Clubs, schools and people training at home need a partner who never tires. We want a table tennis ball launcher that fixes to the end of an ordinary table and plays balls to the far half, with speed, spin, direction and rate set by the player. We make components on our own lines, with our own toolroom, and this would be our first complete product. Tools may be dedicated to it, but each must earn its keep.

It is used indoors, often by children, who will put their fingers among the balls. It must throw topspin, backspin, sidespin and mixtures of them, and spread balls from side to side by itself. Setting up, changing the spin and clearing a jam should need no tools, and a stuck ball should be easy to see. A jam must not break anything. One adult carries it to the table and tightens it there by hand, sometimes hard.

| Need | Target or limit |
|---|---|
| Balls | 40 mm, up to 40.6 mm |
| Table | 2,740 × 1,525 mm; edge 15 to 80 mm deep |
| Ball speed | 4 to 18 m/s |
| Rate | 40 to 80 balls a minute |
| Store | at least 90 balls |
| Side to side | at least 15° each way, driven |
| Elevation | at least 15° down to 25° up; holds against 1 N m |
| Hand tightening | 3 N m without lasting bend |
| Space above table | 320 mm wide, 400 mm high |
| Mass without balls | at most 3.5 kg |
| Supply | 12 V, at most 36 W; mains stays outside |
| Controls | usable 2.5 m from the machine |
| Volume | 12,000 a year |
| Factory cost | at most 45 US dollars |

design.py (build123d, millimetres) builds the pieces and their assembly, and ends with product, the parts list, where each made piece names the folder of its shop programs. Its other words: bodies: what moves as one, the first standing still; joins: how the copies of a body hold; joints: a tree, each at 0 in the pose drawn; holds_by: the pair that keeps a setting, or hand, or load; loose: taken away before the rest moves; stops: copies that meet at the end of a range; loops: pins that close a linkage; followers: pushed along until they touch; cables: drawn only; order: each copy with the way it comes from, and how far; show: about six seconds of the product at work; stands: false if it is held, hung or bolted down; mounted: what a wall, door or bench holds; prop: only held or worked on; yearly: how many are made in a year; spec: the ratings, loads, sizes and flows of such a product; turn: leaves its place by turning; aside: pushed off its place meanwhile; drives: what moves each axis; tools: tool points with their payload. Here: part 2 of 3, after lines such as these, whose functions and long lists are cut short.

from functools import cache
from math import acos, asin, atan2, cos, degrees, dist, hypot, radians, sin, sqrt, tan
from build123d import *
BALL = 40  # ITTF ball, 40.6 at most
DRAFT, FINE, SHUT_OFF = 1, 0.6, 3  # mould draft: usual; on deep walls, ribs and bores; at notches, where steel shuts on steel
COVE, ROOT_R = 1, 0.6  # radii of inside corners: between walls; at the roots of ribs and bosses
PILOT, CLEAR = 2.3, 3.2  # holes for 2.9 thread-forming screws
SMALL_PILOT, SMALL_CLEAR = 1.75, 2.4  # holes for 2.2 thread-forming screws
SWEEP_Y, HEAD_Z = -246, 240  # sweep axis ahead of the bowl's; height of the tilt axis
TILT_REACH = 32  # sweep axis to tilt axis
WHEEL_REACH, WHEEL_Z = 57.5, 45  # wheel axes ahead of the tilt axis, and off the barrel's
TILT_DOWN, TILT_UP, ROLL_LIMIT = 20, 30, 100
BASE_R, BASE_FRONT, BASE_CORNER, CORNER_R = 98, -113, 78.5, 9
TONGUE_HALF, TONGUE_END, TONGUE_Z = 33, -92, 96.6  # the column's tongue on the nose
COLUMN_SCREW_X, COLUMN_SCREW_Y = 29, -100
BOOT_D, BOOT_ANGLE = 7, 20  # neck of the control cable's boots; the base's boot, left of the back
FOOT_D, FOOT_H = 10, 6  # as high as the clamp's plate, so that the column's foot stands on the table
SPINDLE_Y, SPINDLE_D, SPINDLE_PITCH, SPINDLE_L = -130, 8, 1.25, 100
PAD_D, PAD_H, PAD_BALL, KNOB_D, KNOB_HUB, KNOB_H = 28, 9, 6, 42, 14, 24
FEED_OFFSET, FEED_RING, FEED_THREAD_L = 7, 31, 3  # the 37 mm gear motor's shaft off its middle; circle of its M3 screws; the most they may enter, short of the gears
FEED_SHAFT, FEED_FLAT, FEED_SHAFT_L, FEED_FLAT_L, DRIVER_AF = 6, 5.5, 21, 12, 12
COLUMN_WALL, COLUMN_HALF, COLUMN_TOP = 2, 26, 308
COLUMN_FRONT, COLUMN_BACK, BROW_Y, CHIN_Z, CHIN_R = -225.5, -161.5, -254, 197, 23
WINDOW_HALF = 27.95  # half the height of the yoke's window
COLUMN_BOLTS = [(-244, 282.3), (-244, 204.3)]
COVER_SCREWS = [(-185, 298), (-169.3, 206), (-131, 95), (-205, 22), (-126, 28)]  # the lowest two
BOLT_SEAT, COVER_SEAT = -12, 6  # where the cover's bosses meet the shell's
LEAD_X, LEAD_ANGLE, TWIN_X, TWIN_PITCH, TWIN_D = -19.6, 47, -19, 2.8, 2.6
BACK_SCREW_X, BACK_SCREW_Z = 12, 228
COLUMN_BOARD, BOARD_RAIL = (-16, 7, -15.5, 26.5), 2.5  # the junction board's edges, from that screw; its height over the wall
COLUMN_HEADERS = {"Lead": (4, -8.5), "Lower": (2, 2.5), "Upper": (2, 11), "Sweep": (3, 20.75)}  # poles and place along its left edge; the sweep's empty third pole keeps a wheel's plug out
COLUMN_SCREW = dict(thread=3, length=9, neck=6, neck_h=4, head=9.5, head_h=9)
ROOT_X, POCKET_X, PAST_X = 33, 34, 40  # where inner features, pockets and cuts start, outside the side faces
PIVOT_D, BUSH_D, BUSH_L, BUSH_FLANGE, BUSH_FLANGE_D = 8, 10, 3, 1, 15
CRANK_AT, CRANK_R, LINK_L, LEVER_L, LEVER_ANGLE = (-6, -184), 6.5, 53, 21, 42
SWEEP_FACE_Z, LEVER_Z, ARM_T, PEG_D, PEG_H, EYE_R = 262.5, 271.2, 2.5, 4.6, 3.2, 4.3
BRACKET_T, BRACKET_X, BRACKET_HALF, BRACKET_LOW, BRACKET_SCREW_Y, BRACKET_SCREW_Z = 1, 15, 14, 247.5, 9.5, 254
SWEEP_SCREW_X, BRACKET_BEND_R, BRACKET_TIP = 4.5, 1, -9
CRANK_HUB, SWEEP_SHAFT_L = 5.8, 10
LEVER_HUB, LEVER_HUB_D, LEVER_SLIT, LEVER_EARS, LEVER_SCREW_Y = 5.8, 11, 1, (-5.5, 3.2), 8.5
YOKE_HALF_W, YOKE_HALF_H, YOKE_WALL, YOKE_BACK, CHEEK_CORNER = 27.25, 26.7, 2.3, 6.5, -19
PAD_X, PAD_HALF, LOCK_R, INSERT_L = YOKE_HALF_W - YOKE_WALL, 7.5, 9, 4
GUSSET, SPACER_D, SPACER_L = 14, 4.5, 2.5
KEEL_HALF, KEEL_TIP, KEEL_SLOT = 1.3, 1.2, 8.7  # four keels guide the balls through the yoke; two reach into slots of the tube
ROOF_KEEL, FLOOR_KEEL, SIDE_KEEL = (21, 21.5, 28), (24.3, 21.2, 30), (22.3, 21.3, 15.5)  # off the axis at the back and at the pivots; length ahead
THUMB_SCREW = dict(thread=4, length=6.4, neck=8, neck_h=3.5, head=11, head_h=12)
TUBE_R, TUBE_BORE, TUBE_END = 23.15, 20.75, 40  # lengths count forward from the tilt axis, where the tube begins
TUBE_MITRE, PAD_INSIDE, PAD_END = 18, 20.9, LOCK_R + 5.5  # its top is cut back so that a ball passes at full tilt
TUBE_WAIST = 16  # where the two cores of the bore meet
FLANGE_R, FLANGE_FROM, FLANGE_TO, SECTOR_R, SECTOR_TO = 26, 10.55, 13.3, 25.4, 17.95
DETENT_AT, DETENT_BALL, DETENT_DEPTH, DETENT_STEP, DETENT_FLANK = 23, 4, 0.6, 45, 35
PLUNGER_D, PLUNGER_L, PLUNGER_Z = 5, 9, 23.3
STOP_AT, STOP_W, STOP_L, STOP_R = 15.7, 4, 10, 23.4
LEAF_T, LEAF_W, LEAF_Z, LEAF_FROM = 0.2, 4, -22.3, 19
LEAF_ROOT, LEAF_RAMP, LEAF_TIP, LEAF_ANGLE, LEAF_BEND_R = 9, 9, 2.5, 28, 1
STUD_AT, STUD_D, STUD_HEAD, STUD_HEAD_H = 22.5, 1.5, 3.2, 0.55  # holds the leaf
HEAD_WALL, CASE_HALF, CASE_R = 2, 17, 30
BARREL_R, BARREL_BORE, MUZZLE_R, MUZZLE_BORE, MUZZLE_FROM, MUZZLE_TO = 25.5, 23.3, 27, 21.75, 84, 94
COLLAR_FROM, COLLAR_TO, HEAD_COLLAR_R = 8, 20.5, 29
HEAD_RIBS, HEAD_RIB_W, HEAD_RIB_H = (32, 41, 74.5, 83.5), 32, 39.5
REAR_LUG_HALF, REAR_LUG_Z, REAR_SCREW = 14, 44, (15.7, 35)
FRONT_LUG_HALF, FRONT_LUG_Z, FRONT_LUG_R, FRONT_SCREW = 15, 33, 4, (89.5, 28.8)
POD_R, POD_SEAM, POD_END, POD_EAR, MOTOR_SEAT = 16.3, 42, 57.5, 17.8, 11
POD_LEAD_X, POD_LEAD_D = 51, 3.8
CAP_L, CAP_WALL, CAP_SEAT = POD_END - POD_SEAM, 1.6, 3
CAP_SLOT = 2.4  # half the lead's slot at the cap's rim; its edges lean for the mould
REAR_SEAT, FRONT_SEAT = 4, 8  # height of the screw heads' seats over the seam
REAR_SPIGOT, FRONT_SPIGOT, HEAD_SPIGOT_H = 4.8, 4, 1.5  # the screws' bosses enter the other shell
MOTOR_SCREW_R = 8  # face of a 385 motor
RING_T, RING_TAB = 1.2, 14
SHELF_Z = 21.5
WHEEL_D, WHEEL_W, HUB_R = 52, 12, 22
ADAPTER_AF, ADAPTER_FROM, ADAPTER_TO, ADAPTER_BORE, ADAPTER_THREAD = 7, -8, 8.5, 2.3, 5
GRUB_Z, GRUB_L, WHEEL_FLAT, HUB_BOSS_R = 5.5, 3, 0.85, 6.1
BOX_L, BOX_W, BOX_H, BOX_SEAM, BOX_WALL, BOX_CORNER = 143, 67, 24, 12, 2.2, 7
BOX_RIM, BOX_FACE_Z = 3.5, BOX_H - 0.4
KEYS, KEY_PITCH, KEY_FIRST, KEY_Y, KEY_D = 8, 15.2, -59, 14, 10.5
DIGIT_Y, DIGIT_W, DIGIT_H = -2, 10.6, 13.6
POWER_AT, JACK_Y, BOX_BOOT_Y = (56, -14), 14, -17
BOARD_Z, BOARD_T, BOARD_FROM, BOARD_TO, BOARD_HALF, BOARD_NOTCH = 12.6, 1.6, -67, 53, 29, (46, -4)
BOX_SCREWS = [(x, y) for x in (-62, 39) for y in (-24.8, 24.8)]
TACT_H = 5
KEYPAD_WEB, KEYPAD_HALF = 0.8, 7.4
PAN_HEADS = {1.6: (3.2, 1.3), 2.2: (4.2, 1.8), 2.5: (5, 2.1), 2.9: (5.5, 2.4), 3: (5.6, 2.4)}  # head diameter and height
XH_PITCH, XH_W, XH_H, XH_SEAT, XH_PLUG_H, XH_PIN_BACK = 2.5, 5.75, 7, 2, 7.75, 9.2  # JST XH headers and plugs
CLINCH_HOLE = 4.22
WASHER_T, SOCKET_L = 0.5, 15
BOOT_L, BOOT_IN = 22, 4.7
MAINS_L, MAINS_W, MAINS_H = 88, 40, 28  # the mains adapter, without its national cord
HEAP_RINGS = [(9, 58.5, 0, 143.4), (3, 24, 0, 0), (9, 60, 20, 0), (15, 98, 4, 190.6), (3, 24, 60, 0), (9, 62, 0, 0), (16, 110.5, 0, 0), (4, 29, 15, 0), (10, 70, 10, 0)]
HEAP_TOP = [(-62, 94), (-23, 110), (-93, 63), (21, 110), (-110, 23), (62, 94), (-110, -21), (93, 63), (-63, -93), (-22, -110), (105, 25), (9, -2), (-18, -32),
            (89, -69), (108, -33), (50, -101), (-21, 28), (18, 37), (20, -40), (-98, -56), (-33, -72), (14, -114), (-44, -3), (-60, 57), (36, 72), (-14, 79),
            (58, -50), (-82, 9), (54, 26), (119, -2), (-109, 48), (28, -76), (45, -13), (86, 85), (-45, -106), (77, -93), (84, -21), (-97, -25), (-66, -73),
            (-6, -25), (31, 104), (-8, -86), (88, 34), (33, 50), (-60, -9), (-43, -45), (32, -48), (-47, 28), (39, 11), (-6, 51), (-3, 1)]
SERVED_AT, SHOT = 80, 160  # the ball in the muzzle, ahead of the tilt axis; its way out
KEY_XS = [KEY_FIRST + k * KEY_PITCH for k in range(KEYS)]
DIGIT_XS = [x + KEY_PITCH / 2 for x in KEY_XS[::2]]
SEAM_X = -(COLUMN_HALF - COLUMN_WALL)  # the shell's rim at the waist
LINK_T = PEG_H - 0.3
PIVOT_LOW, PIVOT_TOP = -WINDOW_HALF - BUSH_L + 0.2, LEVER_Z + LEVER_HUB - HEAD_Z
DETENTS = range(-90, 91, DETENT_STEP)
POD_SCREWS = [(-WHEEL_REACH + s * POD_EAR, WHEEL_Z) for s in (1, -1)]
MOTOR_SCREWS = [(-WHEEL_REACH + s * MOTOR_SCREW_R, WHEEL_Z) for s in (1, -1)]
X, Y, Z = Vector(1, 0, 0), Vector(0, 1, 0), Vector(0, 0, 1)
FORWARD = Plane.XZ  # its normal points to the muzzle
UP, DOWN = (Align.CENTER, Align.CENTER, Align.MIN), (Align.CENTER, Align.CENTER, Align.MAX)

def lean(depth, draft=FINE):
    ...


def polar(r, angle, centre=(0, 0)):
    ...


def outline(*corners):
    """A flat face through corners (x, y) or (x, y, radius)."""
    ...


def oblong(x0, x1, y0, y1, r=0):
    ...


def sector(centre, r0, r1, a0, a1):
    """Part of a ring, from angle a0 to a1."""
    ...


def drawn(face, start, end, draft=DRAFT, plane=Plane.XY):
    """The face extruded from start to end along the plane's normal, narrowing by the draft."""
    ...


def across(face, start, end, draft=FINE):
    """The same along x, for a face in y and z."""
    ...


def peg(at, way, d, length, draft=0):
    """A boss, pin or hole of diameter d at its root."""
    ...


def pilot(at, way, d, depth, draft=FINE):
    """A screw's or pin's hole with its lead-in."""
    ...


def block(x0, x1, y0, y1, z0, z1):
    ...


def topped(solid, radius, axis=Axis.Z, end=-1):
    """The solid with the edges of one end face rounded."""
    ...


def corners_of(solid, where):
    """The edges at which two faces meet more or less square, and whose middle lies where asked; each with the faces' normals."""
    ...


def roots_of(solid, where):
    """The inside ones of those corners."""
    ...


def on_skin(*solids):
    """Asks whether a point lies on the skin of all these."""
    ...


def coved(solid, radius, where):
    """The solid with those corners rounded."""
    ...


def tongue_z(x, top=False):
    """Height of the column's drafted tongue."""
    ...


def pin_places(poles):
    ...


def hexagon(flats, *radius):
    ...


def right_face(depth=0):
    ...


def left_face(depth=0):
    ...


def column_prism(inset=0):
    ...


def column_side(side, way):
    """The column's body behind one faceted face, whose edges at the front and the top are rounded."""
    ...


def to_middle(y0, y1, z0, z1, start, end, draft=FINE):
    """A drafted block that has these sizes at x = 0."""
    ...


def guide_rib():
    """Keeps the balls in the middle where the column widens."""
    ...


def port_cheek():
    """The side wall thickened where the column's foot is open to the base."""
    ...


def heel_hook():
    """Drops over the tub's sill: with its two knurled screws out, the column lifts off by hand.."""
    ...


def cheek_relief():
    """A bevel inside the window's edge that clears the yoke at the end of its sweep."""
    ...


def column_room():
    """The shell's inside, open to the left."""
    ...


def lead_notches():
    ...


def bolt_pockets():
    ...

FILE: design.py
def column_tongue():
    plan = oblong(BASE_FRONT + 0.1, TONGUE_END, TONGUE_Z, tongue_z(SEAM_X, True))
    front, wall, end, top, low = BASE_FRONT - 2.4, BASE_FRONT - 0.4, TONGUE_END - 2, tongue_z(SEAM_X, True), TONGUE_Z - 2 * COVE
    root = outline((front, top), (front, TONGUE_Z), (front + 0.4, low), (wall, low), (wall, TONGUE_Z, COVE), (end, TONGUE_Z), (end, top))
    return across(plan, SEAM_X, TONGUE_HALF).fuse(across(plan, SEAM_X, -TONGUE_HALF), across(root, SEAM_X, COLUMN_HALF - 0.5))


def tongue_holes():
    return [peg((x, COLUMN_SCREW_Y, TONGUE_Z - 1), Z, 3.4, 6) for x in (-COLUMN_SCREW_X, COLUMN_SCREW_X)]


def back_hole():
    return peg((BACK_SCREW_X, COLUMN_BACK - 3, BACK_SCREW_Z), Y, 2.8, 4)


def make_column_shell():
    with BuildPart() as shell:
        add([column_side(right_face(), 1), heel_hook()])
        add(left_face(COLUMN_WALL), mode=Mode.INTERSECT)
        add(column_room(), mode=Mode.SUBTRACT)
        add(column_tongue())
        add([*bolt_pockets(), *lead_notches(), *tongue_holes(), back_hole()], mode=Mode.SUBTRACT)
    return shell.part


def cover_pockets():
    """Pockets for screw heads and nuts, open to the outside."""
    nuts = [across(outline(*(polar(3.45, a + 30, at) for a in range(0, 360, 60))), -POCKET_X, BOLT_SEAT - 2.5) for at in COLUMN_BOLTS]
    return nuts + [peg((-POCKET_X, y, z), X, 6.7, POCKET_X + COVER_SEAT - 2.5, FINE) for y, z in COVER_SCREWS]


def make_column_cover():
    sill, ceiling = HEAD_Z - WINDOW_HALF, HEAD_Z + WINDOW_HALF
    with BuildPart() as cover:
        add(column_side(left_face(), -1))
        add([left_face(COLUMN_WALL), cheek_relief().mirror(Plane.YZ)], mode=Mode.SUBTRACT)
        add([guide_rib().mirror(Plane.YZ), port_cheek().mirror(Plane.YZ) & column_prism()])
        for y, z in COLUMN_BOLTS:
            add(peg((-POCKET_X, y, z), X, 9.4, POCKET_X + BOLT_SEAT, FINE))
        for y, z in COVER_SCREWS:
            add(peg((-POCKET_X, y, z), X, 9.4, POCKET_X + COVER_SEAT, FINE))
        for z0, z1 in ((sill - BUSH_L + 0.4, sill - 0.3), (ceiling + 0.3, ceiling + BUSH_L - 0.4)):  # fingers that shut the bushes in
            add(to_middle(SWEEP_Y - BUSH_D / 2 + 0.15, SWEEP_Y + BUSH_D / 2 - 0.15, z0, z1, -POCKET_X, 0) - block(-2, 1, -260, -230, z0 - 1, z1 + 1) - peg((0, SWEEP_Y, z0 - 1), Z, BUSH_D + 0.04, 5))
        add(across(oblong(SWEEP_Y, SWEEP_Y + 3, COLUMN_BOLTS[1][1] + 3.6, sill - 1), -POCKET_X, BOLT_SEAT - 0.5))
        for y0, y1, z0, z1 in ((-235, -205, COLUMN_TOP - 3.6, COLUMN_TOP - 2), (COLUMN_FRONT + 2, COLUMN_FRONT + 3.6, 55, 95), (BASE_FRONT - 5.7, BASE_FRONT - 4.1, 14, 34), (COLUMN_BACK - 3.6, COLUMN_BACK - 2, 155, 180)):
            add(across(oblong(y0, y1, z0, z1), -PAST_X, 0, 0) - left_face(COLUMN_WALL + 2.5))  # locating tabs
        add(left_face(), mode=Mode.INTERSECT)
        roots = roots_of(cover.part, on_skin(left_face(COLUMN_WALL)))
        fillet([edge for edge in roots if edge.is_closed or edge.length > 30 and edge.geom_type == GeomType.ELLIPSE], ROOT_R)  # round the bosses and along the rib
        add(cover_pockets(), mode=Mode.SUBTRACT)
        for y, z in COLUMN_BOLTS:
            add(peg((BOLT_SEAT, y, z), -X, 3.4, 3), mode=Mode.SUBTRACT)
        for y, z in COVER_SCREWS:
            add(peg((COVER_SEAT, y, z), -X, CLEAR, 3), mode=Mode.SUBTRACT)
    return cover.part


def make_column_board():
    """Shares the plug's lead out to the three motors, with a resettable fuse for each wheel. Its origin is its screw."""
    with BuildPart() as board:
        with BuildSketch():
            add(oblong(*COLUMN_BOARD, 1))
            Circle(CLINCH_HOLE / 2, mode=Mode.SUBTRACT)
            with Locations(*((COLUMN_BOARD[0] + XH_PIN_BACK, y + pin) for poles, y in COLUMN_HEADERS.values() for pin in pin_places(poles))):
                Circle(0.5, mode=Mode.SUBTRACT)
        extrude(amount=BOARD_T)
    return board.part


def knurled_screw(thread, length, neck, neck_h, head, head_h):
    relief = thread * 0.75
    with BuildPart() as screw:
        with BuildSketch(Plane.XZ):
            Polygon((0, -length), (thread / 2 - 0.5, -length), (thread / 2, 0.5 - length), (thread / 2, -1.5), (relief / 2, -1.5), (relief / 2, 0), (neck / 2, 0), (neck / 2, neck_h),
                    (head / 2 - 0.6, neck_h), (head / 2, neck_h + 0.6), (head / 2, neck_h + head_h - 0.6), (head / 2 - 0.6, neck_h + head_h), (0, neck_h + head_h), align=None)
        revolve(axis=Axis.Z)
    return screw.part


def make_column_screw():
    return knurled_screw(**COLUMN_SCREW)


def make_thumb_screw():
    return knurled_screw(**THUMB_SCREW)

# ---------------------------------------------------------------- sweep drive


def make_motor_bracket():
    """Its origin is the middle of the motor's face."""
    leg, low, screw_z = BRACKET_X - CRANK_AT[0], BRACKET_LOW - SWEEP_FACE_Z, BRACKET_SCREW_Z - SWEEP_FACE_Z
    with BuildPart() as bracket:
        with BuildSketch(Plane.XZ):
            add(outline((BRACKET_TIP, 0), (leg - BRACKET_T, 0, BRACKET_BEND_R), (leg - BRACKET_T, low), (leg, low), (leg, BRACKET_T, BRACKET_BEND_R + BRACKET_T), (BRACKET_TIP, BRACKET_T)))
        extrude(amount=BRACKET_HALF, both=True)
        fillet(bracket.edges().filter_by(Axis.Z).group_by(Axis.X)[0] + bracket.edges().filter_by(Axis.X).group_by(Axis.Z)[0], 2)
        with BuildSketch():
            Circle(4.2 / 2)
            with Locations((0, SWEEP_SCREW_X), (0, -SWEEP_SCREW_X)):
                Circle(1.8 / 2)
        extrude(amount=BRACKET_T, mode=Mode.SUBTRACT)
        with BuildSketch(Plane.YZ.offset(leg)):
            with Locations((BRACKET_SCREW_Y, screw_z), (-BRACKET_SCREW_Y, screw_z)):
                Circle(CLEAR / 2)
        extrude(amount=-BRACKET_T, mode=Mode.SUBTRACT)
    return bracket.part


def arm(length, hub_r):
    """A flat arm with a hollow peg for the link; z = 0 is its underside."""
    with BuildPart() as part:
        with BuildSketch():
            Circle(hub_r)
            with Locations((length, 0)):
                Circle(EYE_R - 0.6)
            spread = degrees(acos((hub_r - EYE_R + 0.6) / length))
            Polygon(polar(hub_r, spread), polar(hub_r, -spread), *(polar(EYE_R - 0.6, a, (length, 0)) for a in (-spread, spread)), align=None)
        extrude(amount=ARM_T)
        stud = peg((length, 0, ARM_T), Z, PEG_D, PEG_H)
        add(stud.chamfer(0.3, None, stud.faces().sort_by(Axis.Z)[-1].edges()))
        add(pilot((length, 0, ARM_T + PEG_H), -Z, SMALL_PILOT, ARM_T + PEG_H), mode=Mode.SUBTRACT)
    return part.part


def make_crank():
    with BuildPart() as crank:
        add(arm(CRANK_R, 3.9))
        add(peg((0, 0, 0), -Z, 7, CRANK_HUB, DRAFT))
        with BuildSketch(Plane.XY.offset(-CRANK_HUB)):  # blind D bore: the crank stands on the shaft's end, and the link keeps it there
            Circle(2.94 / 2)
            split(bisect_by=Plane.XZ.offset(-1))
        extrude(amount=SWEEP_FACE_Z + SWEEP_SHAFT_L - LEVER_Z + CRANK_HUB, mode=Mode.SUBTRACT)
        add(Solid.make_cone(1.9, 0.9, 1, Plane.XY.offset(-CRANK_HUB)), mode=Mode.SUBTRACT)
    return crank.part


def lever_screw_hole():
    left, right = LEVER_EARS
    at = Vector(right, LEVER_SCREW_Y, LEVER_HUB / 2)
    return peg(at, -X, SMALL_CLEAR, right).fuse(peg(at, -X, SMALL_PILOT, right - left))


def lever_slit():
    half = LEVER_SLIT / 2 + lean(LEVER_HUB, SHUT_OFF)
    return drawn(oblong(-half, half, 0, LEVER_HUB_D + 2), 0, LEVER_HUB, SHUT_OFF)


def make_lever():
    """Its slit collar is the sweep's slip clutch: a wave washer's 45 N draw it on the yoke's pivot, and it slips at 0.3 N m.
    That is 2.4 N at the muzzle and 0.09 N m at the gear motor. A head that was pushed aside meets the column's window, and the next sweep slips it back to within 1.5 degrees."""
    with BuildPart() as lever:
        add(arm(LEVER_L, LEVER_HUB_D / 2))
        add(peg((0, 0, 0), Z, LEVER_HUB_D - 0.1, LEVER_HUB, FINE))
        with BuildSketch():  # ears
            add(oblong(*LEVER_EARS, 1, LEVER_SCREW_Y + 3.1, 0.6))
        extrude(amount=LEVER_HUB)
        add([pilot((0, 0, 0), Z, PIVOT_D - 0.2, LEVER_HUB, 0), lever_screw_hole()], mode=Mode.SUBTRACT)
        add(lever_slit(), mode=Mode.SUBTRACT)
    return lever.part


def make_link():
    with BuildPart() as link:
        with BuildSketch():
            with Locations((LINK_L / 2, 0)):
                Rectangle(LINK_L, 5)
            with Locations((0, 0), (LINK_L, 0)):
                Circle(EYE_R)
        extrude(amount=LINK_T)
        for x in (0, LINK_L):
            add(pilot((x, 0, 0), Z, PEG_D + 0.2, LINK_T, 0), mode=Mode.SUBTRACT)
    return link.part


# ---------------------------------------------------------------- yoke and barrel tube


def yoke_passage():
    """The balls' way through the yoke, drafted to both ends."""
    hole = lambda grow: oblong(-PAD_X - grow, PAD_X + grow, -YOKE_HALF_H + YOKE_WALL - grow, YOKE_HALF_H - YOKE_WALL + grow, YOKE_WALL / 2 + grow)
    waist = -lean(TILT_REACH - LOCK_R)
    return drawn(hole(lean(50) + waist), 50, 0, FINE, FORWARD), drawn(hole(lean(10) + waist), -10, 0, FINE, FORWARD)


def cheek_holes():
    """The tilt pivots' holes, and the thumb screw's slot in the right cheek."""
    with BuildPart() as holes:
        with BuildSketch(Plane.YZ.offset(PAD_X - 1)):
            with BuildLine():
                path = CenterArc((-TILT_REACH, 0), LOCK_R, -TILT_UP, TILT_UP + TILT_DOWN)
            SlotArc(path, THUMB_SCREW["thread"] + 0.1)
        extrude(amount=YOKE_WALL + 2)
        for s in (1, -1):
            add(peg((s * (PAD_X - 1), -TILT_REACH, 0), X * s, SPACER_D + 0.2, YOKE_WALL + 2))
    return holes.part


def pivot_bores():
    return [peg((0, 0, end), -Z * end, 3.4, abs(end) - YOKE_HALF_H + 1, FINE) for end in (PIVOT_TOP, PIVOT_LOW)]


def keel_plan(length):
    """A keel's thickness, drafted both ways from the pivots."""
    side = (KEEL_HALF - lean(YOKE_BACK), YOKE_BACK), (KEEL_HALF, 0), (KEEL_HALF - lean(length), -length)
    return drawn(outline(*side, *((-x, y) for x, y in side[::-1])), 0, YOKE_HALF_W, 0)


def keel(back, waist, length):
    """A rib along the balls' way, standing down from the roof."""
    root, tip = YOKE_HALF_H - 1, waist + lean(length)
    end = [(-length, tip + KEEL_TIP), (CHEEK_CORNER, root)] if length > -CHEEK_CORNER else [(-length, root)]
    return across(outline((YOKE_BACK, root), (YOKE_BACK, back), (0, waist), (-length, tip), *end), -3, 3, 0) & keel_plan(length)


def make_yoke():
    """Its origin is on the sweep axis, at the height of the tilt axis."""
    with BuildPart() as yoke:
        with BuildSketch(Plane.YZ):
            corner = Vector(CHEEK_CORNER + TILT_REACH, YOKE_HALF_H)
            flank = degrees(atan2(corner.Y, corner.X) + acos(5.5 / corner.length))
            with BuildLine():
                nose = CenterArc((-TILT_REACH, 0), 5.5, flank, 360 - 2 * flank)
                tops = [(CHEEK_CORNER, YOKE_HALF_H + lean(CHEEK_CORNER)), (0, YOKE_HALF_H), (YOKE_BACK, YOKE_HALF_H - lean(YOKE_BACK))]
                Polyline(nose @ 0, *tops, *((y, -z) for y, z in tops[::-1]), nose @ 1)
            make_face()
        extrude(amount=YOKE_HALF_W, both=True)
        add(yoke_passage(), mode=Mode.SUBTRACT)
        add([Rot(Y=turn) * keel(*sizes) for turn, sizes in ((0, ROOF_KEEL), (180, FLOOR_KEEL), (90, SIDE_KEEL), (-90, SIDE_KEEL))])
        with BuildSketch(FORWARD):  # gussets in the frame's corners
            x, z = PAD_X + 0.5, YOKE_HALF_H - YOKE_WALL + 0.5
            for a, b in ((1, 1), (-1, 1), (-1, -1), (1, -1)):
                Polygon(*((a * x, b * z), (a * (x - GUSSET), b * z), (a * x, b * (z - GUSSET)))[::a * b], align=None)
        extrude(amount=YOKE_WALL / 2, both=True)
        roots = corners_of(yoke.part, lambda at: -SIDE_KEEL[2] < at.Y - 0.1 < YOKE_BACK - 1 and abs(max(abs(at.X) - PAD_X, abs(at.Z) - YOKE_HALF_H + YOKE_WALL)) < 0.6)
        fillet([edge for edge in roots if edge.length > YOKE_WALL], ROOT_R)  # along keels and gussets
        for end, start in ((PIVOT_TOP, YOKE_HALF_H - 1), (PIVOT_LOW, 1 - YOKE_HALF_H)):  # sweep pivots
            pin = peg((0, 0, start), Z * end, PIVOT_D - 0.2, abs(end - start))
            add(pin.chamfer(0.3, None, pin.faces().sort_by(Axis.Z)[-(end > 0)].edges()))
        add([cheek_holes(), *pivot_bores()], mode=Mode.SUBTRACT)
    return yoke.part


def tube_radius(ahead):
    return TUBE_R - lean(ahead - SECTOR_TO)


def tube_bore():
    return [peg((0, -end, 0), Y * (end - TUBE_WAIST), 2 * (TUBE_BORE + lean(abs(end - TUBE_WAIST))), abs(end - TUBE_WAIST), FINE) for end in (TUBE_END + 2, -18)]


def tube_mouth():
    """What the rear core clears besides the bore: the flat way between the pads with its lead-in, the mitre, and the slots for the yoke's keels.."""
    far, top = PAD_END + 3.5, TUBE_R + 2
    side = (PAD_INSIDE, 0), (PAD_INSIDE + lean(PAD_END - 2.5), PAD_END - 2.5), (PAD_INSIDE + 2.4, far)
    way = drawn(outline(*side, *((-x, y) for x, y in side[::-1])), -top, top, 0)
    mitre = across(outline((0, PAD_HALF + 0.5), (-lean(top - PAD_HALF - 0.5, TUBE_MITRE), top), (far, top), (far, PAD_HALF + 0.5)), -top, top, 0)
    return [way, mitre, drawn(oblong(-KEEL_HALF - 0.6, KEEL_HALF + 0.6, -top, top), -1, KEEL_SLOT, FINE, FORWARD)]


def insert_holes():
    holes = [peg((s * (TUBE_BORE - 2), 0, 0), X * s, 4, 8) for s in (1, -1)]
    return holes + [peg((TUBE_BORE - 2, LOCK_R, 0), X, 5, 8)]


def stop_sector():
    """Its end faces meet the stop key flat."""
    ends = ROLL_LIMIT - 90, 270 - ROLL_LIMIT
    with BuildSketch() as plan:
        add(sector((0, 0), TUBE_BORE, SECTOR_R, *ends))
        add([Rot(Z=angle) * oblong(0, 2 * SECTOR_R, -STOP_L / 2, STOP_L / 2) for angle in ends], mode=Mode.SUBTRACT)
    return plan.face()


def detent_notch():
    """A V with flanks that the ball can climb: 0.2 to 0.4 N m roll the head out of it.."""
    apex = tube_radius(DETENT_AT) - DETENT_DEPTH + DETENT_BALL / 2 - (DETENT_BALL / 2 + lean(TUBE_END + 1 - DETENT_AT)) / cos(radians(DETENT_FLANK))
    return drawn(outline((0, apex, 1.5), *(polar(5, a, (0, apex)) for a in (DETENT_FLANK, 180 - DETENT_FLANK))), TUBE_END + 1, DETENT_AT - 3, FINE, FORWARD)


def plain_tube():
    """The barrel tube without its stud; its origin is on the tilt axis."""
    with BuildPart() as tube:
        add(peg((0, 0, 0), -Y, 2 * TUBE_R, FLANGE_FROM))
        add(peg((0, -FLANGE_TO, 0), -Y, 2 * tube_radius(FLANGE_TO), TUBE_END - FLANGE_TO, FINE))
        add(peg((0, -FLANGE_FROM, 0), -Y, 2 * FLANGE_R, FLANGE_TO - FLANGE_FROM))
        add(drawn(stop_sector(), FLANGE_TO, SECTOR_TO, FINE, FORWARD))
        for s in (1, -1):  # pads that the yoke's cheeks hold
            add(across(outline((0.2 - COLLAR_FROM, -PAD_HALF), (PAD_END, -PAD_HALF, 6), (PAD_END, PAD_HALF, 6), (0.2 - COLLAR_FROM, PAD_HALF)), s * (TUBE_BORE - 3), s * PAD_X, DRAFT))
        add([*tube_bore(), *tube_mouth(), *insert_holes()], mode=Mode.SUBTRACT)
        add([Rot(Y=angle) * detent_notch() for angle in DETENTS], mode=Mode.SUBTRACT)
        half = LEAF_W / 2 + 0.5  # seat and slot of the ball spring
        add(block(0.25 - half, half - 0.25, -TUBE_END, 0.3 - LEAF_FROM, -TUBE_R - 1, LEAF_Z), mode=Mode.SUBTRACT)
        add(drawn(oblong(-half - 0.2, half + 0.2, -TUBE_R - 2, 2 - TUBE_BORE), TUBE_END, LEAF_FROM + LEAF_ROOT - 2.5, FINE, FORWARD), mode=Mode.SUBTRACT)
    return tube.part


def make_barrel_tube():
    with BuildPart() as tube:
        add(plain_tube())
        add([peg((0, -STUD_AT, LEAF_Z), -Z, STUD_D, LEAF_T), peg((0, -STUD_AT, LEAF_Z - LEAF_T), -Z, STUD_HEAD, STUD_HEAD_H)])  # heat-staked over the ball spring
    return tube.part


def make_ball_spring():
    """A leaf that holds the next ball back until the queue pushes it. It stands free between balls."""
    with BuildPart() as leaf:
        with BuildSketch(Plane.XZ):
            with BuildLine():
                root = Line((0, LEAF_T / 2), (LEAF_ROOT, LEAF_T / 2))
                rise = JernArc(root @ 1, root % 1, LEAF_BEND_R + LEAF_T / 2, LEAF_ANGLE)
                ramp = PolarLine(rise @ 1, LEAF_RAMP, LEAF_ANGLE)
                nose = JernArc(ramp @ 1, ramp % 1, LEAF_BEND_R + LEAF_T / 2, -2 * LEAF_ANGLE)
                PolarLine(nose @ 1, LEAF_TIP, -LEAF_ANGLE)
            trace(line_width=LEAF_T)
        extrude(amount=LEAF_W / 2, both=True)
        add(peg((STUD_AT - LEAF_FROM, 0, 0), Z, STUD_D + 0.1, LEAF_T), mode=Mode.SUBTRACT)
    return leaf.part


# ---------------------------------------------------------------- head

def hoop(start, end, wide, high=None, reach=FINE):
    """Half a solid disc round the barrel's axis, with drafted faces."""
    face = Face(Wire([Edge.make_ellipse(high, wide).rotate(Axis.Z, 90)])) if high else Face(Wire.make_circle(wide))
    return drawn(face, start - 1, end + 1, 0, FORWARD) & across(oblong(-end, -start, -50, 50), 0, wide + 1, reach)


def case_plan(inset=0):
    with BuildSketch() as plan:
        with Locations((-WHEEL_REACH, 0)):
            SlotCenterToCenter(2 * WHEEL_Z, 2 * (CASE_R - inset), rotation=90)
    return plan.face()


def rear_lug(inset=0):
    high = REAR_LUG_Z - inset
    back = -COLLAR_FROM - inset
    front = CASE_R - WHEEL_REACH - (0 if inset else 3)
    return across(outline((back, -high, 9 - inset), (back, high, 9 - inset), (front, high), (front, -high)), 0, REAR_LUG_HALF - inset)


@cache
def head_room():
    """The shell's inside, open to the seam."""
    with BuildPart() as room:
        add(topped(across(case_plan(HEAD_WALL), 0, CASE_HALF - HEAD_WALL, 1.5), 1.2, Axis.X))
        add(peg((MOTOR_SEAT + 6, -WHEEL_REACH, WHEEL_Z), -X, 2 * POD_R, 6 + HEAD_WALL, DRAFT), mode=Mode.SUBTRACT)  # the motor's well
        fillet(room.edges(Select.NEW), ROOT_R)
        add(rear_lug(HEAD_WALL + 0.2))
        add(across(oblong(HEAD_WALL - MUZZLE_TO, -MUZZLE_FROM + 4, -FRONT_SCREW[1] + 3.2, FRONT_SCREW[1] - 3.2), 0, FRONT_LUG_HALF - HEAD_WALL))
        for s in (1, -1):
            span = lambda low, high: sorted((s * low, s * high))
            add(peg((REAR_LUG_HALF, -REAR_SCREW[0], s * REAR_SCREW[1]), -X, 7 if s > 0 else 9, REAR_LUG_HALF, FINE), mode=Mode.SUBTRACT)
            add(across(oblong(-STOP_AT - 2.1, -STOP_AT + 2.1, *span(20, REAR_SCREW[1])), REAR_LUG_HALF, 0), mode=Mode.SUBTRACT)
            add(across(oblong(-COLLAR_TO, -STOP_AT + 3.5, *span(20, HEAD_COLLAR_R)), REAR_LUG_HALF, 0), mode=Mode.SUBTRACT)  # seat of the stop key
            add(across(oblong(3 - DETENT_AT, -COLLAR_FROM, *span(REAR_SCREW[1] - 3, REAR_SCREW[1] + 3)), REAR_LUG_HALF, 0), mode=Mode.SUBTRACT)
            add(across(oblong(CASE_R - WHEEL_REACH - 1, -DETENT_AT + 3.9, *span(20, REAR_LUG_Z)), REAR_LUG_HALF, 0), mode=Mode.SUBTRACT)
            end = PLUNGER_Z + PLUNGER_L
            add(peg((0, -DETENT_AT, s * end), -Z * s, PLUNGER_D + 0.06, end - 19))  # the plunger's pocket, and corings behind it
            for y0, y1 in ((-2.05, -0.6), (0.6, 2.05)):
                add(across(oblong(y0 - DETENT_AT, y1 - DETENT_AT, *span(19, end - 0.1)), 1, REAR_LUG_HALF - HEAD_WALL - 1))
            add(across(oblong(-DETENT_AT - 2.4, -DETENT_AT + 2.1, *span(end + 1.8, REAR_LUG_Z - 2.2)), 0, REAR_LUG_HALF - HEAD_WALL - 1))
            add(across(oblong(-STOP_AT - STOP_W / 2 - 0.15, -STOP_AT + STOP_W / 2 + 0.15, *span(20, STOP_R + STOP_W + 0.06)), 0, STOP_L / 2 + 0.1))
        add(coved(hoop(COLLAR_FROM - 1, MUZZLE_TO - HEAD_WALL, BARREL_BORE), ROOT_R, lambda at: at.X > 1 and at.Y < -MUZZLE_FROM))
        add(hoop(MUZZLE_FROM, MUZZLE_TO + 1, MUZZLE_BORE))
        for s in (1, -1):  # shelves that keep a slow ball out of the wheel case
            shelf = oblong(HEAD_WALL - MUZZLE_TO - 0.5, 2 - SERVED_AT, *sorted((s * (SHELF_Z - lean(CASE_HALF)), s * (SHELF_Z + 1.9))))
            add(across(shelf, CASE_HALF, 0), mode=Mode.SUBTRACT)
        for end, radius in ((FLANGE_TO + 0.6, FLANGE_R), (SECTOR_TO + 0.35, SECTOR_R)):  # grooves for the tube's flange and sector
            add(hoop(FLANGE_FROM - 0.35, end, radius + 0.4))
        for y, z in POD_SCREWS:  # corings under the pod's bosses
            add(peg((CASE_HALF - HEAD_WALL - 1, y, z), X, 3, POD_SEAM - CASE_HALF - 8, FINE))
        add(block(0, 60, -110, 0, -90, 90), mode=Mode.INTERSECT)
        for (ahead, z), spigot, hole, half in ((REAR_SCREW, REAR_SPIGOT, PILOT, REAR_LUG_HALF), (FRONT_SCREW, FRONT_SPIGOT, SMALL_PILOT, FRONT_LUG_HALF)):
            add([pilot((-HEAD_SPIGOT_H, -ahead, z), X, hole, half - 2 + HEAD_SPIGOT_H), pilot((0, -ahead, -z), X, spigot + 0.08, HEAD_SPIGOT_H + 0.2)])
    return room.part


def make_head_shell():
    """The right shell, with the upper pod; turned over it is the left one. Its origin is on the tilt axis."""
    with BuildPart() as shell:
        add(topped(across(case_plan(), 0, CASE_HALF, 1.5), 3, Axis.X))
        add(hoop(COLLAR_TO - 2, MUZZLE_FROM + 2, BARREL_R))
        add([hoop(COLLAR_FROM, COLLAR_TO, HEAD_COLLAR_R), hoop(MUZZLE_FROM, MUZZLE_TO, MUZZLE_R), rear_lug()])
        add(across(outline((-MUZZLE_TO, -FRONT_LUG_Z, FRONT_LUG_R), (-MUZZLE_FROM, -FRONT_LUG_Z), (-MUZZLE_FROM, FRONT_LUG_Z), (-MUZZLE_TO, FRONT_LUG_Z, FRONT_LUG_R)), 0, FRONT_LUG_HALF))
        add(peg((CASE_HALF, -WHEEL_REACH, WHEEL_Z), X, 2 * POD_R, POD_SEAM - CASE_HALF, FINE))
        with BuildSketch() as ears:
            with Locations((-WHEEL_REACH, WHEEL_Z)):
                SlotCenterToCenter(2 * POD_EAR, 7.2)
        add(across(ears.face(), CASE_HALF, POD_SEAM))
        fillet(roots_of(shell.part, lambda at: abs(at.X - CASE_HALF) < 0.1 and at.Z > BARREL_R), ROOT_R)  # round the pod's foot
        for at in HEAD_RIBS:
            add(hoop(at - 1.2, at + 1.2, HEAD_RIB_W, HEAD_RIB_H, 0.7))
        fillet(roots_of(shell.part, lambda at: abs(at.Z) < 1), ROOT_R)  # across the barrel, at ribs and collar
        fillet(roots_of(shell.part, lambda at: BARREL_BORE < abs(at.Z) < CASE_R and HEAD_RIBS[0] < -at.Y < HEAD_RIBS[-1]), ROOT_R - 0.1)  # along the ribs on the case
        for s in (1, -1):  # ribs that guide the lead
            add(across(oblong(-WHEEL_REACH + s * 2.6 - 0.8, -WHEEL_REACH + s * 2.6 + 0.8, WHEEL_Z + POD_R - 2, WHEEL_Z + POD_R + 0.7), CASE_HALF, POD_SEAM - 1))
        side = [(x, CAP_SLOT - 0.1 - lean(x - POD_SEAM, SHUT_OFF)) for x in (POD_SEAM - 1, POD_LEAD_X - POD_LEAD_D / 2)]
        add(Pos(0, -WHEEL_REACH, WHEEL_Z) * drawn(outline(*side, *((x, -y) for x, y in side[::-1])), 14.4, POD_R - 0.5, 0))  # tab that shuts the cap's slot
        for (ahead, z), spigot in ((REAR_SCREW, REAR_SPIGOT), (FRONT_SCREW, FRONT_SPIGOT)):
            add(peg((0, -ahead, z), -X, spigot, HEAD_SPIGOT_H, FINE))
        add(head_room(), mode=Mode.SUBTRACT)
        add(topped(peg((POD_SEAM, -WHEEL_REACH, WHEEL_Z), -X, 28.8, POD_SEAM - MOTOR_SEAT, FINE), ROOT_R, Axis.X, end=0), mode=Mode.SUBTRACT)
        with BuildSketch(Plane.YZ.offset(MOTOR_SEAT)):  # face of a 385 motor
            with Locations((-WHEEL_REACH, WHEEL_Z)):
                Circle(10.1 / 2)
            with Locations(*MOTOR_SCREWS):
                Circle(2.8 / 2)
        extrude(amount=-HEAD_WALL, mode=Mode.SUBTRACT)
        for y, z in POD_SCREWS:
            add(pilot((POD_SEAM, y, z), -X, SMALL_PILOT, 11), mode=Mode.SUBTRACT)
        for (ahead, z), hole, pocket, seat in ((REAR_SCREW, CLEAR, 6.1, REAR_SEAT), (FRONT_SCREW, SMALL_CLEAR, 4.9, FRONT_SEAT)):
            add([peg((seat + 0.5, -ahead, -z), -X, hole + 0.1, seat + 0.5, FINE), peg((CASE_HALF + 2, -ahead, -z), -X, pocket, CASE_HALF + 2 - seat, FINE)], mode=Mode.SUBTRACT)
    return shell.part


def cap_body(inset=0):
    return topped(peg((0, 0, 0), Z, 2 * (POD_R - lean(POD_SEAM - CASE_HALF) - inset), CAP_L - inset, FINE), 1 if not inset else 0.4)


def cap_slot():
    return drawn(oblong(-CAP_SLOT, CAP_SLOT, 12, POD_R + 2), 0, POD_LEAD_X + POD_LEAD_D / 2 - POD_SEAM, SHUT_OFF)


def make_pod_cap():
    with BuildPart() as cap:
        add(cap_body())
        with BuildSketch() as ears:
            SlotCenterToCenter(2 * POD_EAR, 7.2 - 2 * lean(POD_SEAM - CASE_HALF))
        add(drawn(ears.face(), 0, 7.5, FINE))
        add([cap_body(CAP_WALL), cap_slot()], mode=Mode.SUBTRACT)
        for x in (-POD_EAR, POD_EAR):
            add([peg((x, 0, 0), Z, SMALL_CLEAR, CAP_SEAT), peg((x, 0, CAP_L), -Z, 4.6, CAP_L - CAP_SEAT, FINE)], mode=Mode.SUBTRACT)
    return cap.part


def make_muzzle_ring():
    """The spin dial. It is glued to the right shell only, whose draft its back follows, so that the left shell comes off for a change of wheels."""
    with BuildPart() as ring:
        with BuildSketch():
            Circle(MUZZLE_R)
            add(oblong(-RING_TAB, RING_TAB, 0, FRONT_LUG_Z, 1))  # the tab that points to topspin
            Circle(MUZZLE_BORE, mode=Mode.SUBTRACT)
        extrude(amount=RING_T, both=True)
        with BuildSketch(Plane.XZ):
            Polygon((0, 0), (-30, 0), (-30, -3), (30, -3), (30, -lean(30)), align=None)
        extrude(amount=FRONT_LUG_Z + 1, both=True, mode=Mode.SUBTRACT)
        with BuildSketch(Plane.XY.offset(RING_T)):  # marks of the mixed spins
            for angle in range(DETENT_STEP, 360, 2 * DETENT_STEP):
                add(sector((0, 0), MUZZLE_BORE + 1.9, MUZZLE_R - 1.9, angle - 11, angle + 11))
        extrude(amount=-0.25, mode=Mode.SUBTRACT)
    return ring.part


def hub_rim():
    return [(HUB_R - 0.15, -WHEEL_W / 2), (HUB_R, 0), (HUB_R - 0.15, WHEEL_W / 2)]


def make_wheel_hub():
    """Its axis is z, with the motor at +z."""
    rim, half, end = HUB_R - 2, WHEEL_W / 2, ADAPTER_FROM - 2
    with BuildPart() as hub:
        with BuildSketch(Plane.XZ):
            add(outline((1.6, end), (HUB_BOSS_R - 0.2, end), (HUB_BOSS_R, -1, COVE), (rim - 0.1, -1, COVE), (rim, -half), *hub_rim(), (rim, half),
                        (rim - 0.1, 1, COVE), (HUB_BOSS_R, 1, COVE), (HUB_BOSS_R - 0.1, 3), (1.6, 3)))
        revolve(axis=Axis.Z)
        add(drawn(hexagon(ADAPTER_AF + 0.1 + 2 * lean(3 - ADAPTER_FROM)), 3, ADAPTER_FROM, FINE), mode=Mode.SUBTRACT)
    return hub.part


def make_tyre():
    with BuildPart() as tyre:
        with BuildSketch(Plane.XZ):
            add(outline(*hub_rim()[::-1], (WHEEL_D / 2, -WHEEL_W / 2, 1), (WHEEL_D / 2, WHEEL_W / 2, 1)))
        revolve(axis=Axis.Z)
    return tyre.part


def make_shaft_adapter():
    """Slides on the motor's shaft."""
    with BuildPart() as adapter:
        with BuildSketch(Plane.XY.offset(ADAPTER_FROM)):
            RegularPolygon(ADAPTER_AF / 2, 6, major_radius=False)
            Circle(ADAPTER_BORE / 2, mode=Mode.SUBTRACT)
        extrude(amount=ADAPTER_TO - ADAPTER_FROM)
        add([peg((0, 0, ADAPTER_FROM), Z, 3, ADAPTER_THREAD), peg((0, 0, ADAPTER_FROM), Z, 2.5, ADAPTER_THREAD + 1.5)], mode=Mode.SUBTRACT)
        for z, way in ((ADAPTER_FROM, Z), (ADAPTER_TO, -Z)):
            add(Solid.make_cone(1.6, 1, 0.6, Plane((0, 0, z), z_dir=way)), mode=Mode.SUBTRACT)
        add(peg((0, -ADAPTER_AF / 2, GRUB_Z), Y, 3, ADAPTER_AF), mode=Mode.SUBTRACT)
    return adapter.part


DETENT_Z = tube_radius(DETENT_AT) - DETENT_DEPTH + DETENT_BALL / 2


# ---------------------------------------------------------------- control box

def box_plan(inset=0):
    return oblong(inset - BOX_L / 2, BOX_L / 2 - inset, inset - BOX_W / 2, BOX_W / 2 - inset, BOX_CORNER - inset)


def box_body(end, inset=0):
    """The half from the seam to the height end."""
    way = 1 if end > BOX_SEAM else -1
    return topped(drawn(box_plan(inset), BOX_SEAM, end - way * inset), 2.8 - inset, end=-(way > 0))


def box_openings():
    return [peg((BOX_L / 2 - 5, y, BOX_SEAM), X, d, 8) for y, d in ((JACK_Y, 8.1), (BOX_BOOT_Y, BOOT_D + 0.1))]


def box_lip(inset):
    with BuildSketch(Plane.XY.offset(BOX_SEAM)) as lip:
        add(box_plan(inset))
        add(box_plan(BOX_WALL), mode=Mode.SUBTRACT)
        with Locations((BOX_L / 2, 0)):
            Rectangle(2 * BOX_CORNER + 4 * inset, BOX_W, mode=Mode.SUBTRACT)
    return lip.sketch


def box_pockets():
    return [peg((x, y, 0), Z, 4.9, BOARD_Z - 2.5, DRAFT) for x, y in BOX_SCREWS]


def make_box_bottom():
    with BuildPart() as bottom:
        add(box_body(0))
        add(box_body(0, BOX_WALL), mode=Mode.SUBTRACT)
        extrude(box_lip(1.2), 1.5, dir=Z)
        for x, y in BOX_SCREWS:
            add(peg((x, y, 1), Z, 7.8, BOARD_Z - 1, DRAFT))
            add(peg((x, y, 0), Z, SMALL_CLEAR, BOARD_Z), mode=Mode.SUBTRACT)
        for x in DIGIT_XS:  # ribs under the keys
            add(drawn(oblong(x - 0.8, x + 0.8, KEY_Y - 4, KEY_Y + 4), 1, BOARD_Z))
        add([*box_pockets(), *box_openings()], mode=Mode.SUBTRACT)
    return bottom.part

def make_box_top():
    board_top = BOARD_Z + BOARD_T
    with BuildPart() as top:
        add(box_body(BOX_H))
        add(box_body(BOX_H, BOX_WALL), mode=Mode.SUBTRACT)
        add(drawn(box_plan(BOX_RIM), BOX_H, BOX_FACE_Z), mode=Mode.SUBTRACT)  # the sunk face
        extrude(box_lip(1.1), 1.7, dir=Z, mode=Mode.SUBTRACT)
        for x, y in BOX_SCREWS:
            add(peg((x, y, BOX_H - 1), -Z, 5.3, BOX_H - 1 - board_top, DRAFT))
            add(pilot((x, y, board_top), Z, SMALL_PILOT, BOX_H - 1.6 - board_top), mode=Mode.SUBTRACT)
        with BuildSketch(Plane.XY.offset(BOX_H)):
            with Locations(*((x, KEY_Y) for x in KEY_XS)):
                Circle(KEY_D / 2 + 0.25)
            with Locations(*((x, DIGIT_Y) for x in DIGIT_XS)):
                Rectangle(DIGIT_W, DIGIT_H)
            with Locations(POWER_AT):
                Circle(12.1 / 2)
        extrude(amount=-BOX_WALL, mode=Mode.SUBTRACT)
        add(box_openings(), mode=Mode.SUBTRACT)
    return top.part


def keypad_plan(inset=0):
    return oblong(KEY_XS[0] - KEYPAD_HALF + inset, BOARD_TO + 1.8 - inset, KEY_Y - KEYPAD_HALF + inset, KEY_Y + KEYPAD_HALF - inset, 3 - inset)


def make_keypad():
    """A silicone mat that stands on the board; each key bears on a tactile switch."""
    low, high = BOARD_Z + BOARD_T, BOX_H - BOX_WALL
    with BuildPart() as keypad:
        add(drawn(keypad_plan(), low, high))
        add(drawn(keypad_plan(1.2), low, high - KEYPAD_WEB), mode=Mode.SUBTRACT)
        for x in KEY_XS:
            add(topped(peg((x, KEY_Y, high), Z, KEY_D, BOX_WALL + 1.3, DRAFT), 1))
            add(peg((x, KEY_Y, high - KEYPAD_WEB), -Z, 4, high - KEYPAD_WEB - low - TACT_H - 0.35, DRAFT))
    return keypad.part


def board_corners():
    x, y = BOARD_NOTCH
    return [(BOARD_FROM, -BOARD_HALF, 2), (x, -BOARD_HALF, 2), (x, y, 2), (BOARD_TO, y, 2), (BOARD_TO, BOARD_HALF, 2), (BOARD_FROM, BOARD_HALF, 2)]


def make_control_board():
    with BuildPart() as board:
        with BuildSketch():
            add(outline(*board_corners()))
            with Locations(*BOX_SCREWS):
                Circle(2.7 / 2, mode=Mode.SUBTRACT)
        extrude(amount=BOARD_T)
    return board.part


# ---------------------------------------------------------------- bought parts


def make_screw(d, length):
    """A pan head screw with a cross recess; 2.2 and 2.9 form their own thread."""
    head, high = PAN_HEADS[d]
    tip = (d * 0.1, d * 0.8) if d in (2.2, 2.9) else (d * 0.38, d * 0.12)
    with BuildPart() as screw:
        with BuildSketch(Plane.XZ):
            add(outline((0, -length), (tip[0], -length), (d / 2, tip[1] - length), (d / 2, 0), (head / 2, 0), (head / 2, high, high * 0.55), (0, high)))
        revolve(axis=Axis.Z)
        with Locations((0, 0, high)):
            for turn in (0, 90):
                Box(d * 0.9, d * 0.2, high * 0.55, rotation=(0, 0, turn), align=DOWN, mode=Mode.SUBTRACT)
    return screw.part


def make_nut(d, flats, high):
    with BuildPart() as nut:
        with BuildSketch():
            RegularPolygon(flats / 2, 6, major_radius=False)
            Circle(d / 2, mode=Mode.SUBTRACT)
        extrude(amount=high)
    return nut.part


def turned(*profile):
    """A round part through points (radius, z)."""
    with BuildPart() as part:
        with BuildSketch(Plane.XZ):
            add(outline(*profile))
        revolve(axis=Axis.Z)
    return part.part


def make_sleeve(bore, outer, low, high):
    return turned((bore / 2, low), (outer / 2, low), (outer / 2, high), (bore / 2, high))


def make_bush():
    return turned((PIVOT_D / 2, -BUSH_L), (BUSH_D / 2 - 0.3, -BUSH_L), (BUSH_D / 2, 0.5 - BUSH_L), (BUSH_D / 2, 0), (BUSH_FLANGE_D / 2, 0), (BUSH_FLANGE_D / 2, BUSH_FLANGE), (PIVOT_D / 2, BUSH_FLANGE))


def make_foot():
    return turned((0, -FOOT_H), (FOOT_D * 0.42, -FOOT_H), (FOOT_D / 2, 0), (0, 0))


def make_stop_key():
    with BuildPart() as key:
        Box(STOP_L, STOP_W, STOP_W, align=UP)
        chamfer(key.edges().filter_by(Axis.X), 0.2)
    return key.part


def make_ball(d):
    with BuildPart() as ball:
        Sphere(d / 2)
    return ball.part


def make_wheel_motor():
    """A 385 can motor; its face is z = 0."""
    with BuildPart() as motor:
        Cylinder(27.7 / 2, 32.3, align=DOWN)
        fillet(motor.faces().sort_by(Axis.Z)[-1].edges(), 0.9)
        Cylinder(26.7 / 2, 37.8, align=DOWN)  # end cap
        Cylinder(5, 40.3, align=DOWN)  # rear bearing
        Cylinder(5, 2, align=UP)
        Cylinder(1.17, 6, mode=Mode.SUBTRACT)
        with Locations((-9, 0, -37.8), (9, 0, -37.8)):
            Box(0.4, 2.8, 5, align=DOWN)  # terminals
        with Locations((-MOTOR_SCREW_R, 0, 0), (MOTOR_SCREW_R, 0, 0)):
            Cylinder(1.25, 6, mode=Mode.SUBTRACT)
    return motor.part


def make_wheel_shaft():
    radius = ADAPTER_BORE / 2 - 0.01
    with BuildPart() as shaft:
        add(turned((0, -2.9), (radius, -2.9), (radius, 11.8), (radius - 0.2, 12), (0, 12)))
        add(block(-2, 2, -2, -WHEEL_FLAT, 3, 12), mode=Mode.SUBTRACT)
    return shaft.part


def make_grub_screw():
    with BuildPart() as screw:
        add(turned((0, -GRUB_L), (1, -GRUB_L), (1.5, 0.5 - GRUB_L), (1.5, 0), (0, 0)))
        add(drawn(hexagon(1.5), 0, -1.2, 0), mode=Mode.SUBTRACT)
    return screw.part


def make_plunger():
    """The sleeve of a ball plunger; its ball and spring are captive in it."""
    bore = DETENT_BALL / 2 + 0.02
    return turned((bore, 0), (PLUNGER_D / 2 - 0.2, 0), (PLUNGER_D / 2, 0.3), (PLUNGER_D / 2, PLUNGER_L - 0.3), (PLUNGER_D / 2 - 0.3, PLUNGER_L), (0, PLUNGER_L), (0, DETENT_BALL + 0.1), (bore, DETENT_BALL + 0.1))


def make_feeder_motor():
    """A 37 mm spur gear motor; its face is z = 0."""
    with BuildPart() as motor:
        with Locations((0, -FEED_OFFSET)):
            Cylinder(18.5, 3, align=DOWN)
            Cylinder(18.2, 26.5, align=DOWN)  # gearbox
            Cylinder(34.5 / 2, 57.3, align=DOWN)  # can
            Cylinder(5, 59.8, align=DOWN)
            with PolarLocations(FEED_RING / 2, 6, 30):
                Cylinder(1.5, 2 * FEED_THREAD_L, mode=Mode.SUBTRACT)
            with Locations((-11, 0, -57.3), (11, 0, -57.3)):
                Box(0.5, 3, 6, align=DOWN)  # terminals
        Cylinder(6, 6, align=UP)
        Cylinder(FEED_SHAFT / 2 + 0.03, 12, mode=Mode.SUBTRACT)
    return motor.part


def make_feeder_shaft():
    with BuildPart() as shaft:
        add(turned((0, -5.9), (FEED_SHAFT / 2, -5.9), (FEED_SHAFT / 2, FEED_SHAFT_L - 0.5), (FEED_SHAFT / 2 - 0.5, FEED_SHAFT_L), (1.5, FEED_SHAFT_L), (1.5, FEED_SHAFT_L - 8), (0, FEED_SHAFT_L - 8)))
        add(block(-3, 3, FEED_FLAT - FEED_SHAFT / 2, 4, FEED_SHAFT_L - FEED_FLAT_L, FEED_SHAFT_L), mode=Mode.SUBTRACT)
    return shaft.part


def make_sweep_motor():
    """An N20 gear motor; its face is z = 0."""
    with BuildPart() as motor:
        add([block(-6, 6, -5, 5, -1.5, 0), block(-6, 6, -5, 5, -9, -8)])  # plates of the open gearbox
        add([peg((s * 4.9, -s * 3.9, -8), Z, 2, 7) for s in (1, -1)] + [peg((-1.8, -1.8, -8.2), Z, 5.8, 3.2)])
        Cylinder(2, 0.8, align=UP)
        Cylinder(1.53, 4, mode=Mode.SUBTRACT)
        with Locations((-SWEEP_SCREW_X, 0), (SWEEP_SCREW_X, 0)):
            Cylinder(0.8, 4, mode=Mode.SUBTRACT)
        with BuildSketch(Plane.XY.offset(-9)):
            Circle(6)
            Rectangle(13, 10, mode=Mode.INTERSECT)
        extrude(amount=-15)
        with Locations((-4, 0, -24), (4, 0, -24)):
            Box(0.4, 1.8, 3, align=DOWN)  # terminals
    return motor.part


def make_sweep_shaft():
    with BuildPart() as shaft:
        add(turned((0, -4.5), (3.3, -4.5), (3.3, -1.7), (1.5, -1.7), (1.5, SWEEP_SHAFT_L), (0, SWEEP_SHAFT_L)))  # with the last gear
        add(block(-2, 2, 1, 2, 1, SWEEP_SHAFT_L), mode=Mode.SUBTRACT)
    return shaft.part


def plug_plan(poles, grip=0):
    """An XH plug's section, with the two ribs that key it."""
    half = (poles * XH_PITCH + 0.7) / 2
    with BuildSketch() as plan:
        Rectangle(2 * half, 4.1 - grip)
        with Locations((half - 1, 2.3), (1 - half, 2.3)):
            Rectangle(0.8, 0.6)
    return plan.face()


def make_header(poles, side_entry=False):
    """An XH header. The plug comes from +z; the pins go to -z or, with side entry, to -y."""
    half = (poles * XH_PITCH + 2.4) / 2
    with BuildPart() as header:
        add(block(-half, half, -XH_W / 2, XH_W / 2 + 0.3 * side_entry, 0, XH_H))
        extrude(Pos(Z=XH_SEAT) * plug_plan(poles, 0.04), XH_H, dir=Z, mode=Mode.SUBTRACT)
        for x in pin_places(poles):
            back = XH_H - XH_PIN_BACK - 0.32 if side_entry else -3.4
            add(block(x - 0.32, x + 0.32, -0.32, 0.32, back, 0))
            if side_entry:
                add(block(x - 0.32, x + 0.32, -XH_W / 2 - 3.4, 0, back, back + 0.64))
    return header.part


def make_plug(poles):
    with BuildPart() as plug:
        extrude(Pos(Z=XH_SEAT) * plug_plan(poles), XH_PLUG_H, dir=Z)
        half = (poles * XH_PITCH + 2.3) / 2
        add(block(-half, half, -2.05, 2.05, XH_SEAT + XH_PLUG_H - 1, XH_SEAT + XH_PLUG_H))  # finger grip
        add([peg((x, 0, XH_SEAT + XH_PLUG_H), -Z, 1.7, 3) for x in pin_places(poles)], mode=Mode.SUBTRACT)
    return plug.part


def make_clinch_nut(thread, hole, body, high, shank):
    return turned((thread / 2, -shank), (hole / 2, -shank), (hole / 2, 0), (body / 2, 0), (body / 2, high), (thread / 2, high))


def stud_head():
    """The hexagon that the knob is moulded round."""
    return drawn(hexagon(13), -KNOB_H / 2, -KNOB_H / 2 - 5.3, 0)


def make_spindle():
    """The clamp's screw; z = 0 is the middle of its ball end."""
    r, neck = SPINDLE_D / 2, PAD_BALL / 2 - 0.8
    with BuildPart() as spindle:
        Sphere(PAD_BALL / 2)
        add(turned((0, 0), (neck, 0), (neck, -4.5), (r - 0.8, -4.5), (r, -5.3), (r, -SPINDLE_L - KNOB_H / 2), (0, -SPINDLE_L - KNOB_H / 2)))
        add(Pos(Z=-SPINDLE_L) * stud_head())
    return spindle.part


def make_star_knob():
    """Moulded on the screw; z = 0 is its hub's face."""
    with BuildPart() as knob:
        with BuildSketch(Plane.XY.offset(-KNOB_H)) as star:
            Circle(KNOB_D / 2)
            with PolarLocations(KNOB_D * 0.7, 4, 45):
                Circle(KNOB_D * 0.38, mode=Mode.SUBTRACT)
            fillet(star.vertices(), 1)
        extrude(amount=KNOB_H / 2)
        fillet(knob.faces().sort_by(Axis.Z)[0].edges(), 0.8)
        add(peg((0, 0, -KNOB_H / 2), Z, KNOB_HUB + 2, KNOB_H / 2, 5))
        add([peg((0, 0, 0), -Z, SPINDLE_D, KNOB_H / 2), stud_head()], mode=Mode.SUBTRACT)
    return knob.part


def make_clamp_pad():
    """Snaps on the screw's ball end, about which it swivels."""
    top = PAD_H - 3
    with BuildPart() as pad:
        add(turned((PAD_BALL / 2 + 0.2, -3), (5.5, -3), (6.5, top - 4), (PAD_D / 2, top - 2.5), (PAD_D / 2, top, 0.8), (0, top), (0, 0), (PAD_BALL / 2 - 0.35, 0), (PAD_BALL / 2 - 0.35, -2)))
        Sphere(PAD_BALL / 2 + 0.02, mode=Mode.SUBTRACT)
    return pad.part


def make_lock_screw():
    """DIN 464, M4 x 10."""
    return turned((0, -10), (1.6, -10), (2, -9.6), (2, 0), (4, 0), (4, 6), (7.6, 6), (8, 6.4), (8, 9.1), (7.6, 9.5), (0, 9.5))


def make_column_socket():
    return turned((0, -SOCKET_L), (2.7, -SOCKET_L), (2.7, -12), (5, -12), (5, 0), (6.5, 0), (6.5, 3), (4, 3), (4, -4), (0, -4))


def make_column_plug():
    return turned((0, -2.5), (4, -2.5), (4, 3), (5, 3), (5, 22), (3.6, 24), (3.6, 27), (2.9, 27), (2.9, 28), (3.4, 28), (3.2, 31), (2.6, 31), (2.6, 32), (3, 32), (2.8, 35), (0, 35))


def make_grommet():
    return turned((2.25, -3.6), (4.3, -3.6), (4.3, -2.3), (2.9, -2.3), (2.9, 0.4), (4.3, 0.4), (4.3, 1.4), (2.25, 1.4))


def make_twin_grommet():
    with BuildPart() as grommet:
        add(turned((0, -3.6), (4.6, -3.6), (4.6, -2.2), (3.4, -2.2), (3.4, 0.1), (4.6, 0.1), (4.4, 1), (0, 1)))
        with BuildSketch():
            SlotCenterToCenter(TWIN_PITCH, TWIN_D)
        extrude(amount=4, both=True, mode=Mode.SUBTRACT)
    return grommet.part


def make_pod_grommet():
    bore, neck = TWIN_D / 2, POD_LEAD_D / 2
    return turned((bore, -2.55), (2.5, -2.55), (2.5, -1.9), (neck, -1.9), (neck, 0), (2.5, 0), (2.3, 0.7), (bore, 0.7))


def make_boot(wall):
    """Moulded on the control cable; z = 0 is the wall's outside."""
    ribs = [p for z in range(5, BOOT_L - 2, 4) for p in ((5.6 - z / 12, z), (3.2, z), (3.2, z + 1.5), (5.5 - z / 12, z + 1.5))]
    return turned((2.5, -BOOT_IN), (5, -BOOT_IN), (5, -wall - 0.2), (BOOT_D / 2, -wall - 0.2), (BOOT_D / 2, 0), (5.6, 0), *ribs, (3.7, BOOT_L), (2.5, BOOT_L))


def make_power_socket():
    return turned((0, -13), (3.25, -13), (3.25, -8), (4, -8), (4, 0), (5, 0), (5, 2), (2.8, 2), (2.8, -7), (0, -7))


def make_power_plug():
    return turned((0, -7), (2.75, -7), (2.75, 2), (5, 2), (4.6, 20), (3.2, 22), (2.6, 32), (0, 32))


def make_power_button():
    with BuildPart() as button:
        add(turned((0, -15), (5.2, -15), (5.2, -8), (6, -8), (6, 0), (7, 0), (7, 1), (6, 1), (6, 3.2, 1.2), (0, 3.2)))
        with Locations((0, 2.5, -15), (0, -2.5, -15)):
            Box(2.8, 0.5, 4, align=DOWN)  # tags
    return button.part


def make_mains_adapter():
    with BuildPart() as adapter:
        Box(MAINS_L, MAINS_W, MAINS_H, align=UP)
        fillet(adapter.edges(), 3)
        add(block(-MAINS_L / 2, 10 - MAINS_L / 2, -9, 9, 9, 19), mode=Mode.SUBTRACT)  # IEC C8 inlet
    return adapter.part


# ---------------------------------------------------------------- places

def facing(at, way, x_dir=None):
    """Puts a part's z axis along a direction."""
    return Plane(at, x_dir=x_dir, z_dir=way).location


def spot(place, *point):
    return [round(v, 3) for v in (place * Pos(*point)).position]


def heading(place, way):
    return [round(v, 5) for v in (place * Pos(way)).position - place.position]


def heap():
    """Each ball sinks until it meets the bowl or another ball."""
    balls = []
    rings = [(polar(r, twist + k * 360 / count), low) for count, r, twist, low in HEAP_RINGS for k in range(count)]
    for at, low in rings + [(at, 0) for at in HEAP_TOP]:
        balls.append((*at, max([low] + [b[2] + sqrt(BALL ** 2 - dist(at, b[:2]) ** 2) for b in balls if dist(at, b[:2]) < BALL])))
    return balls
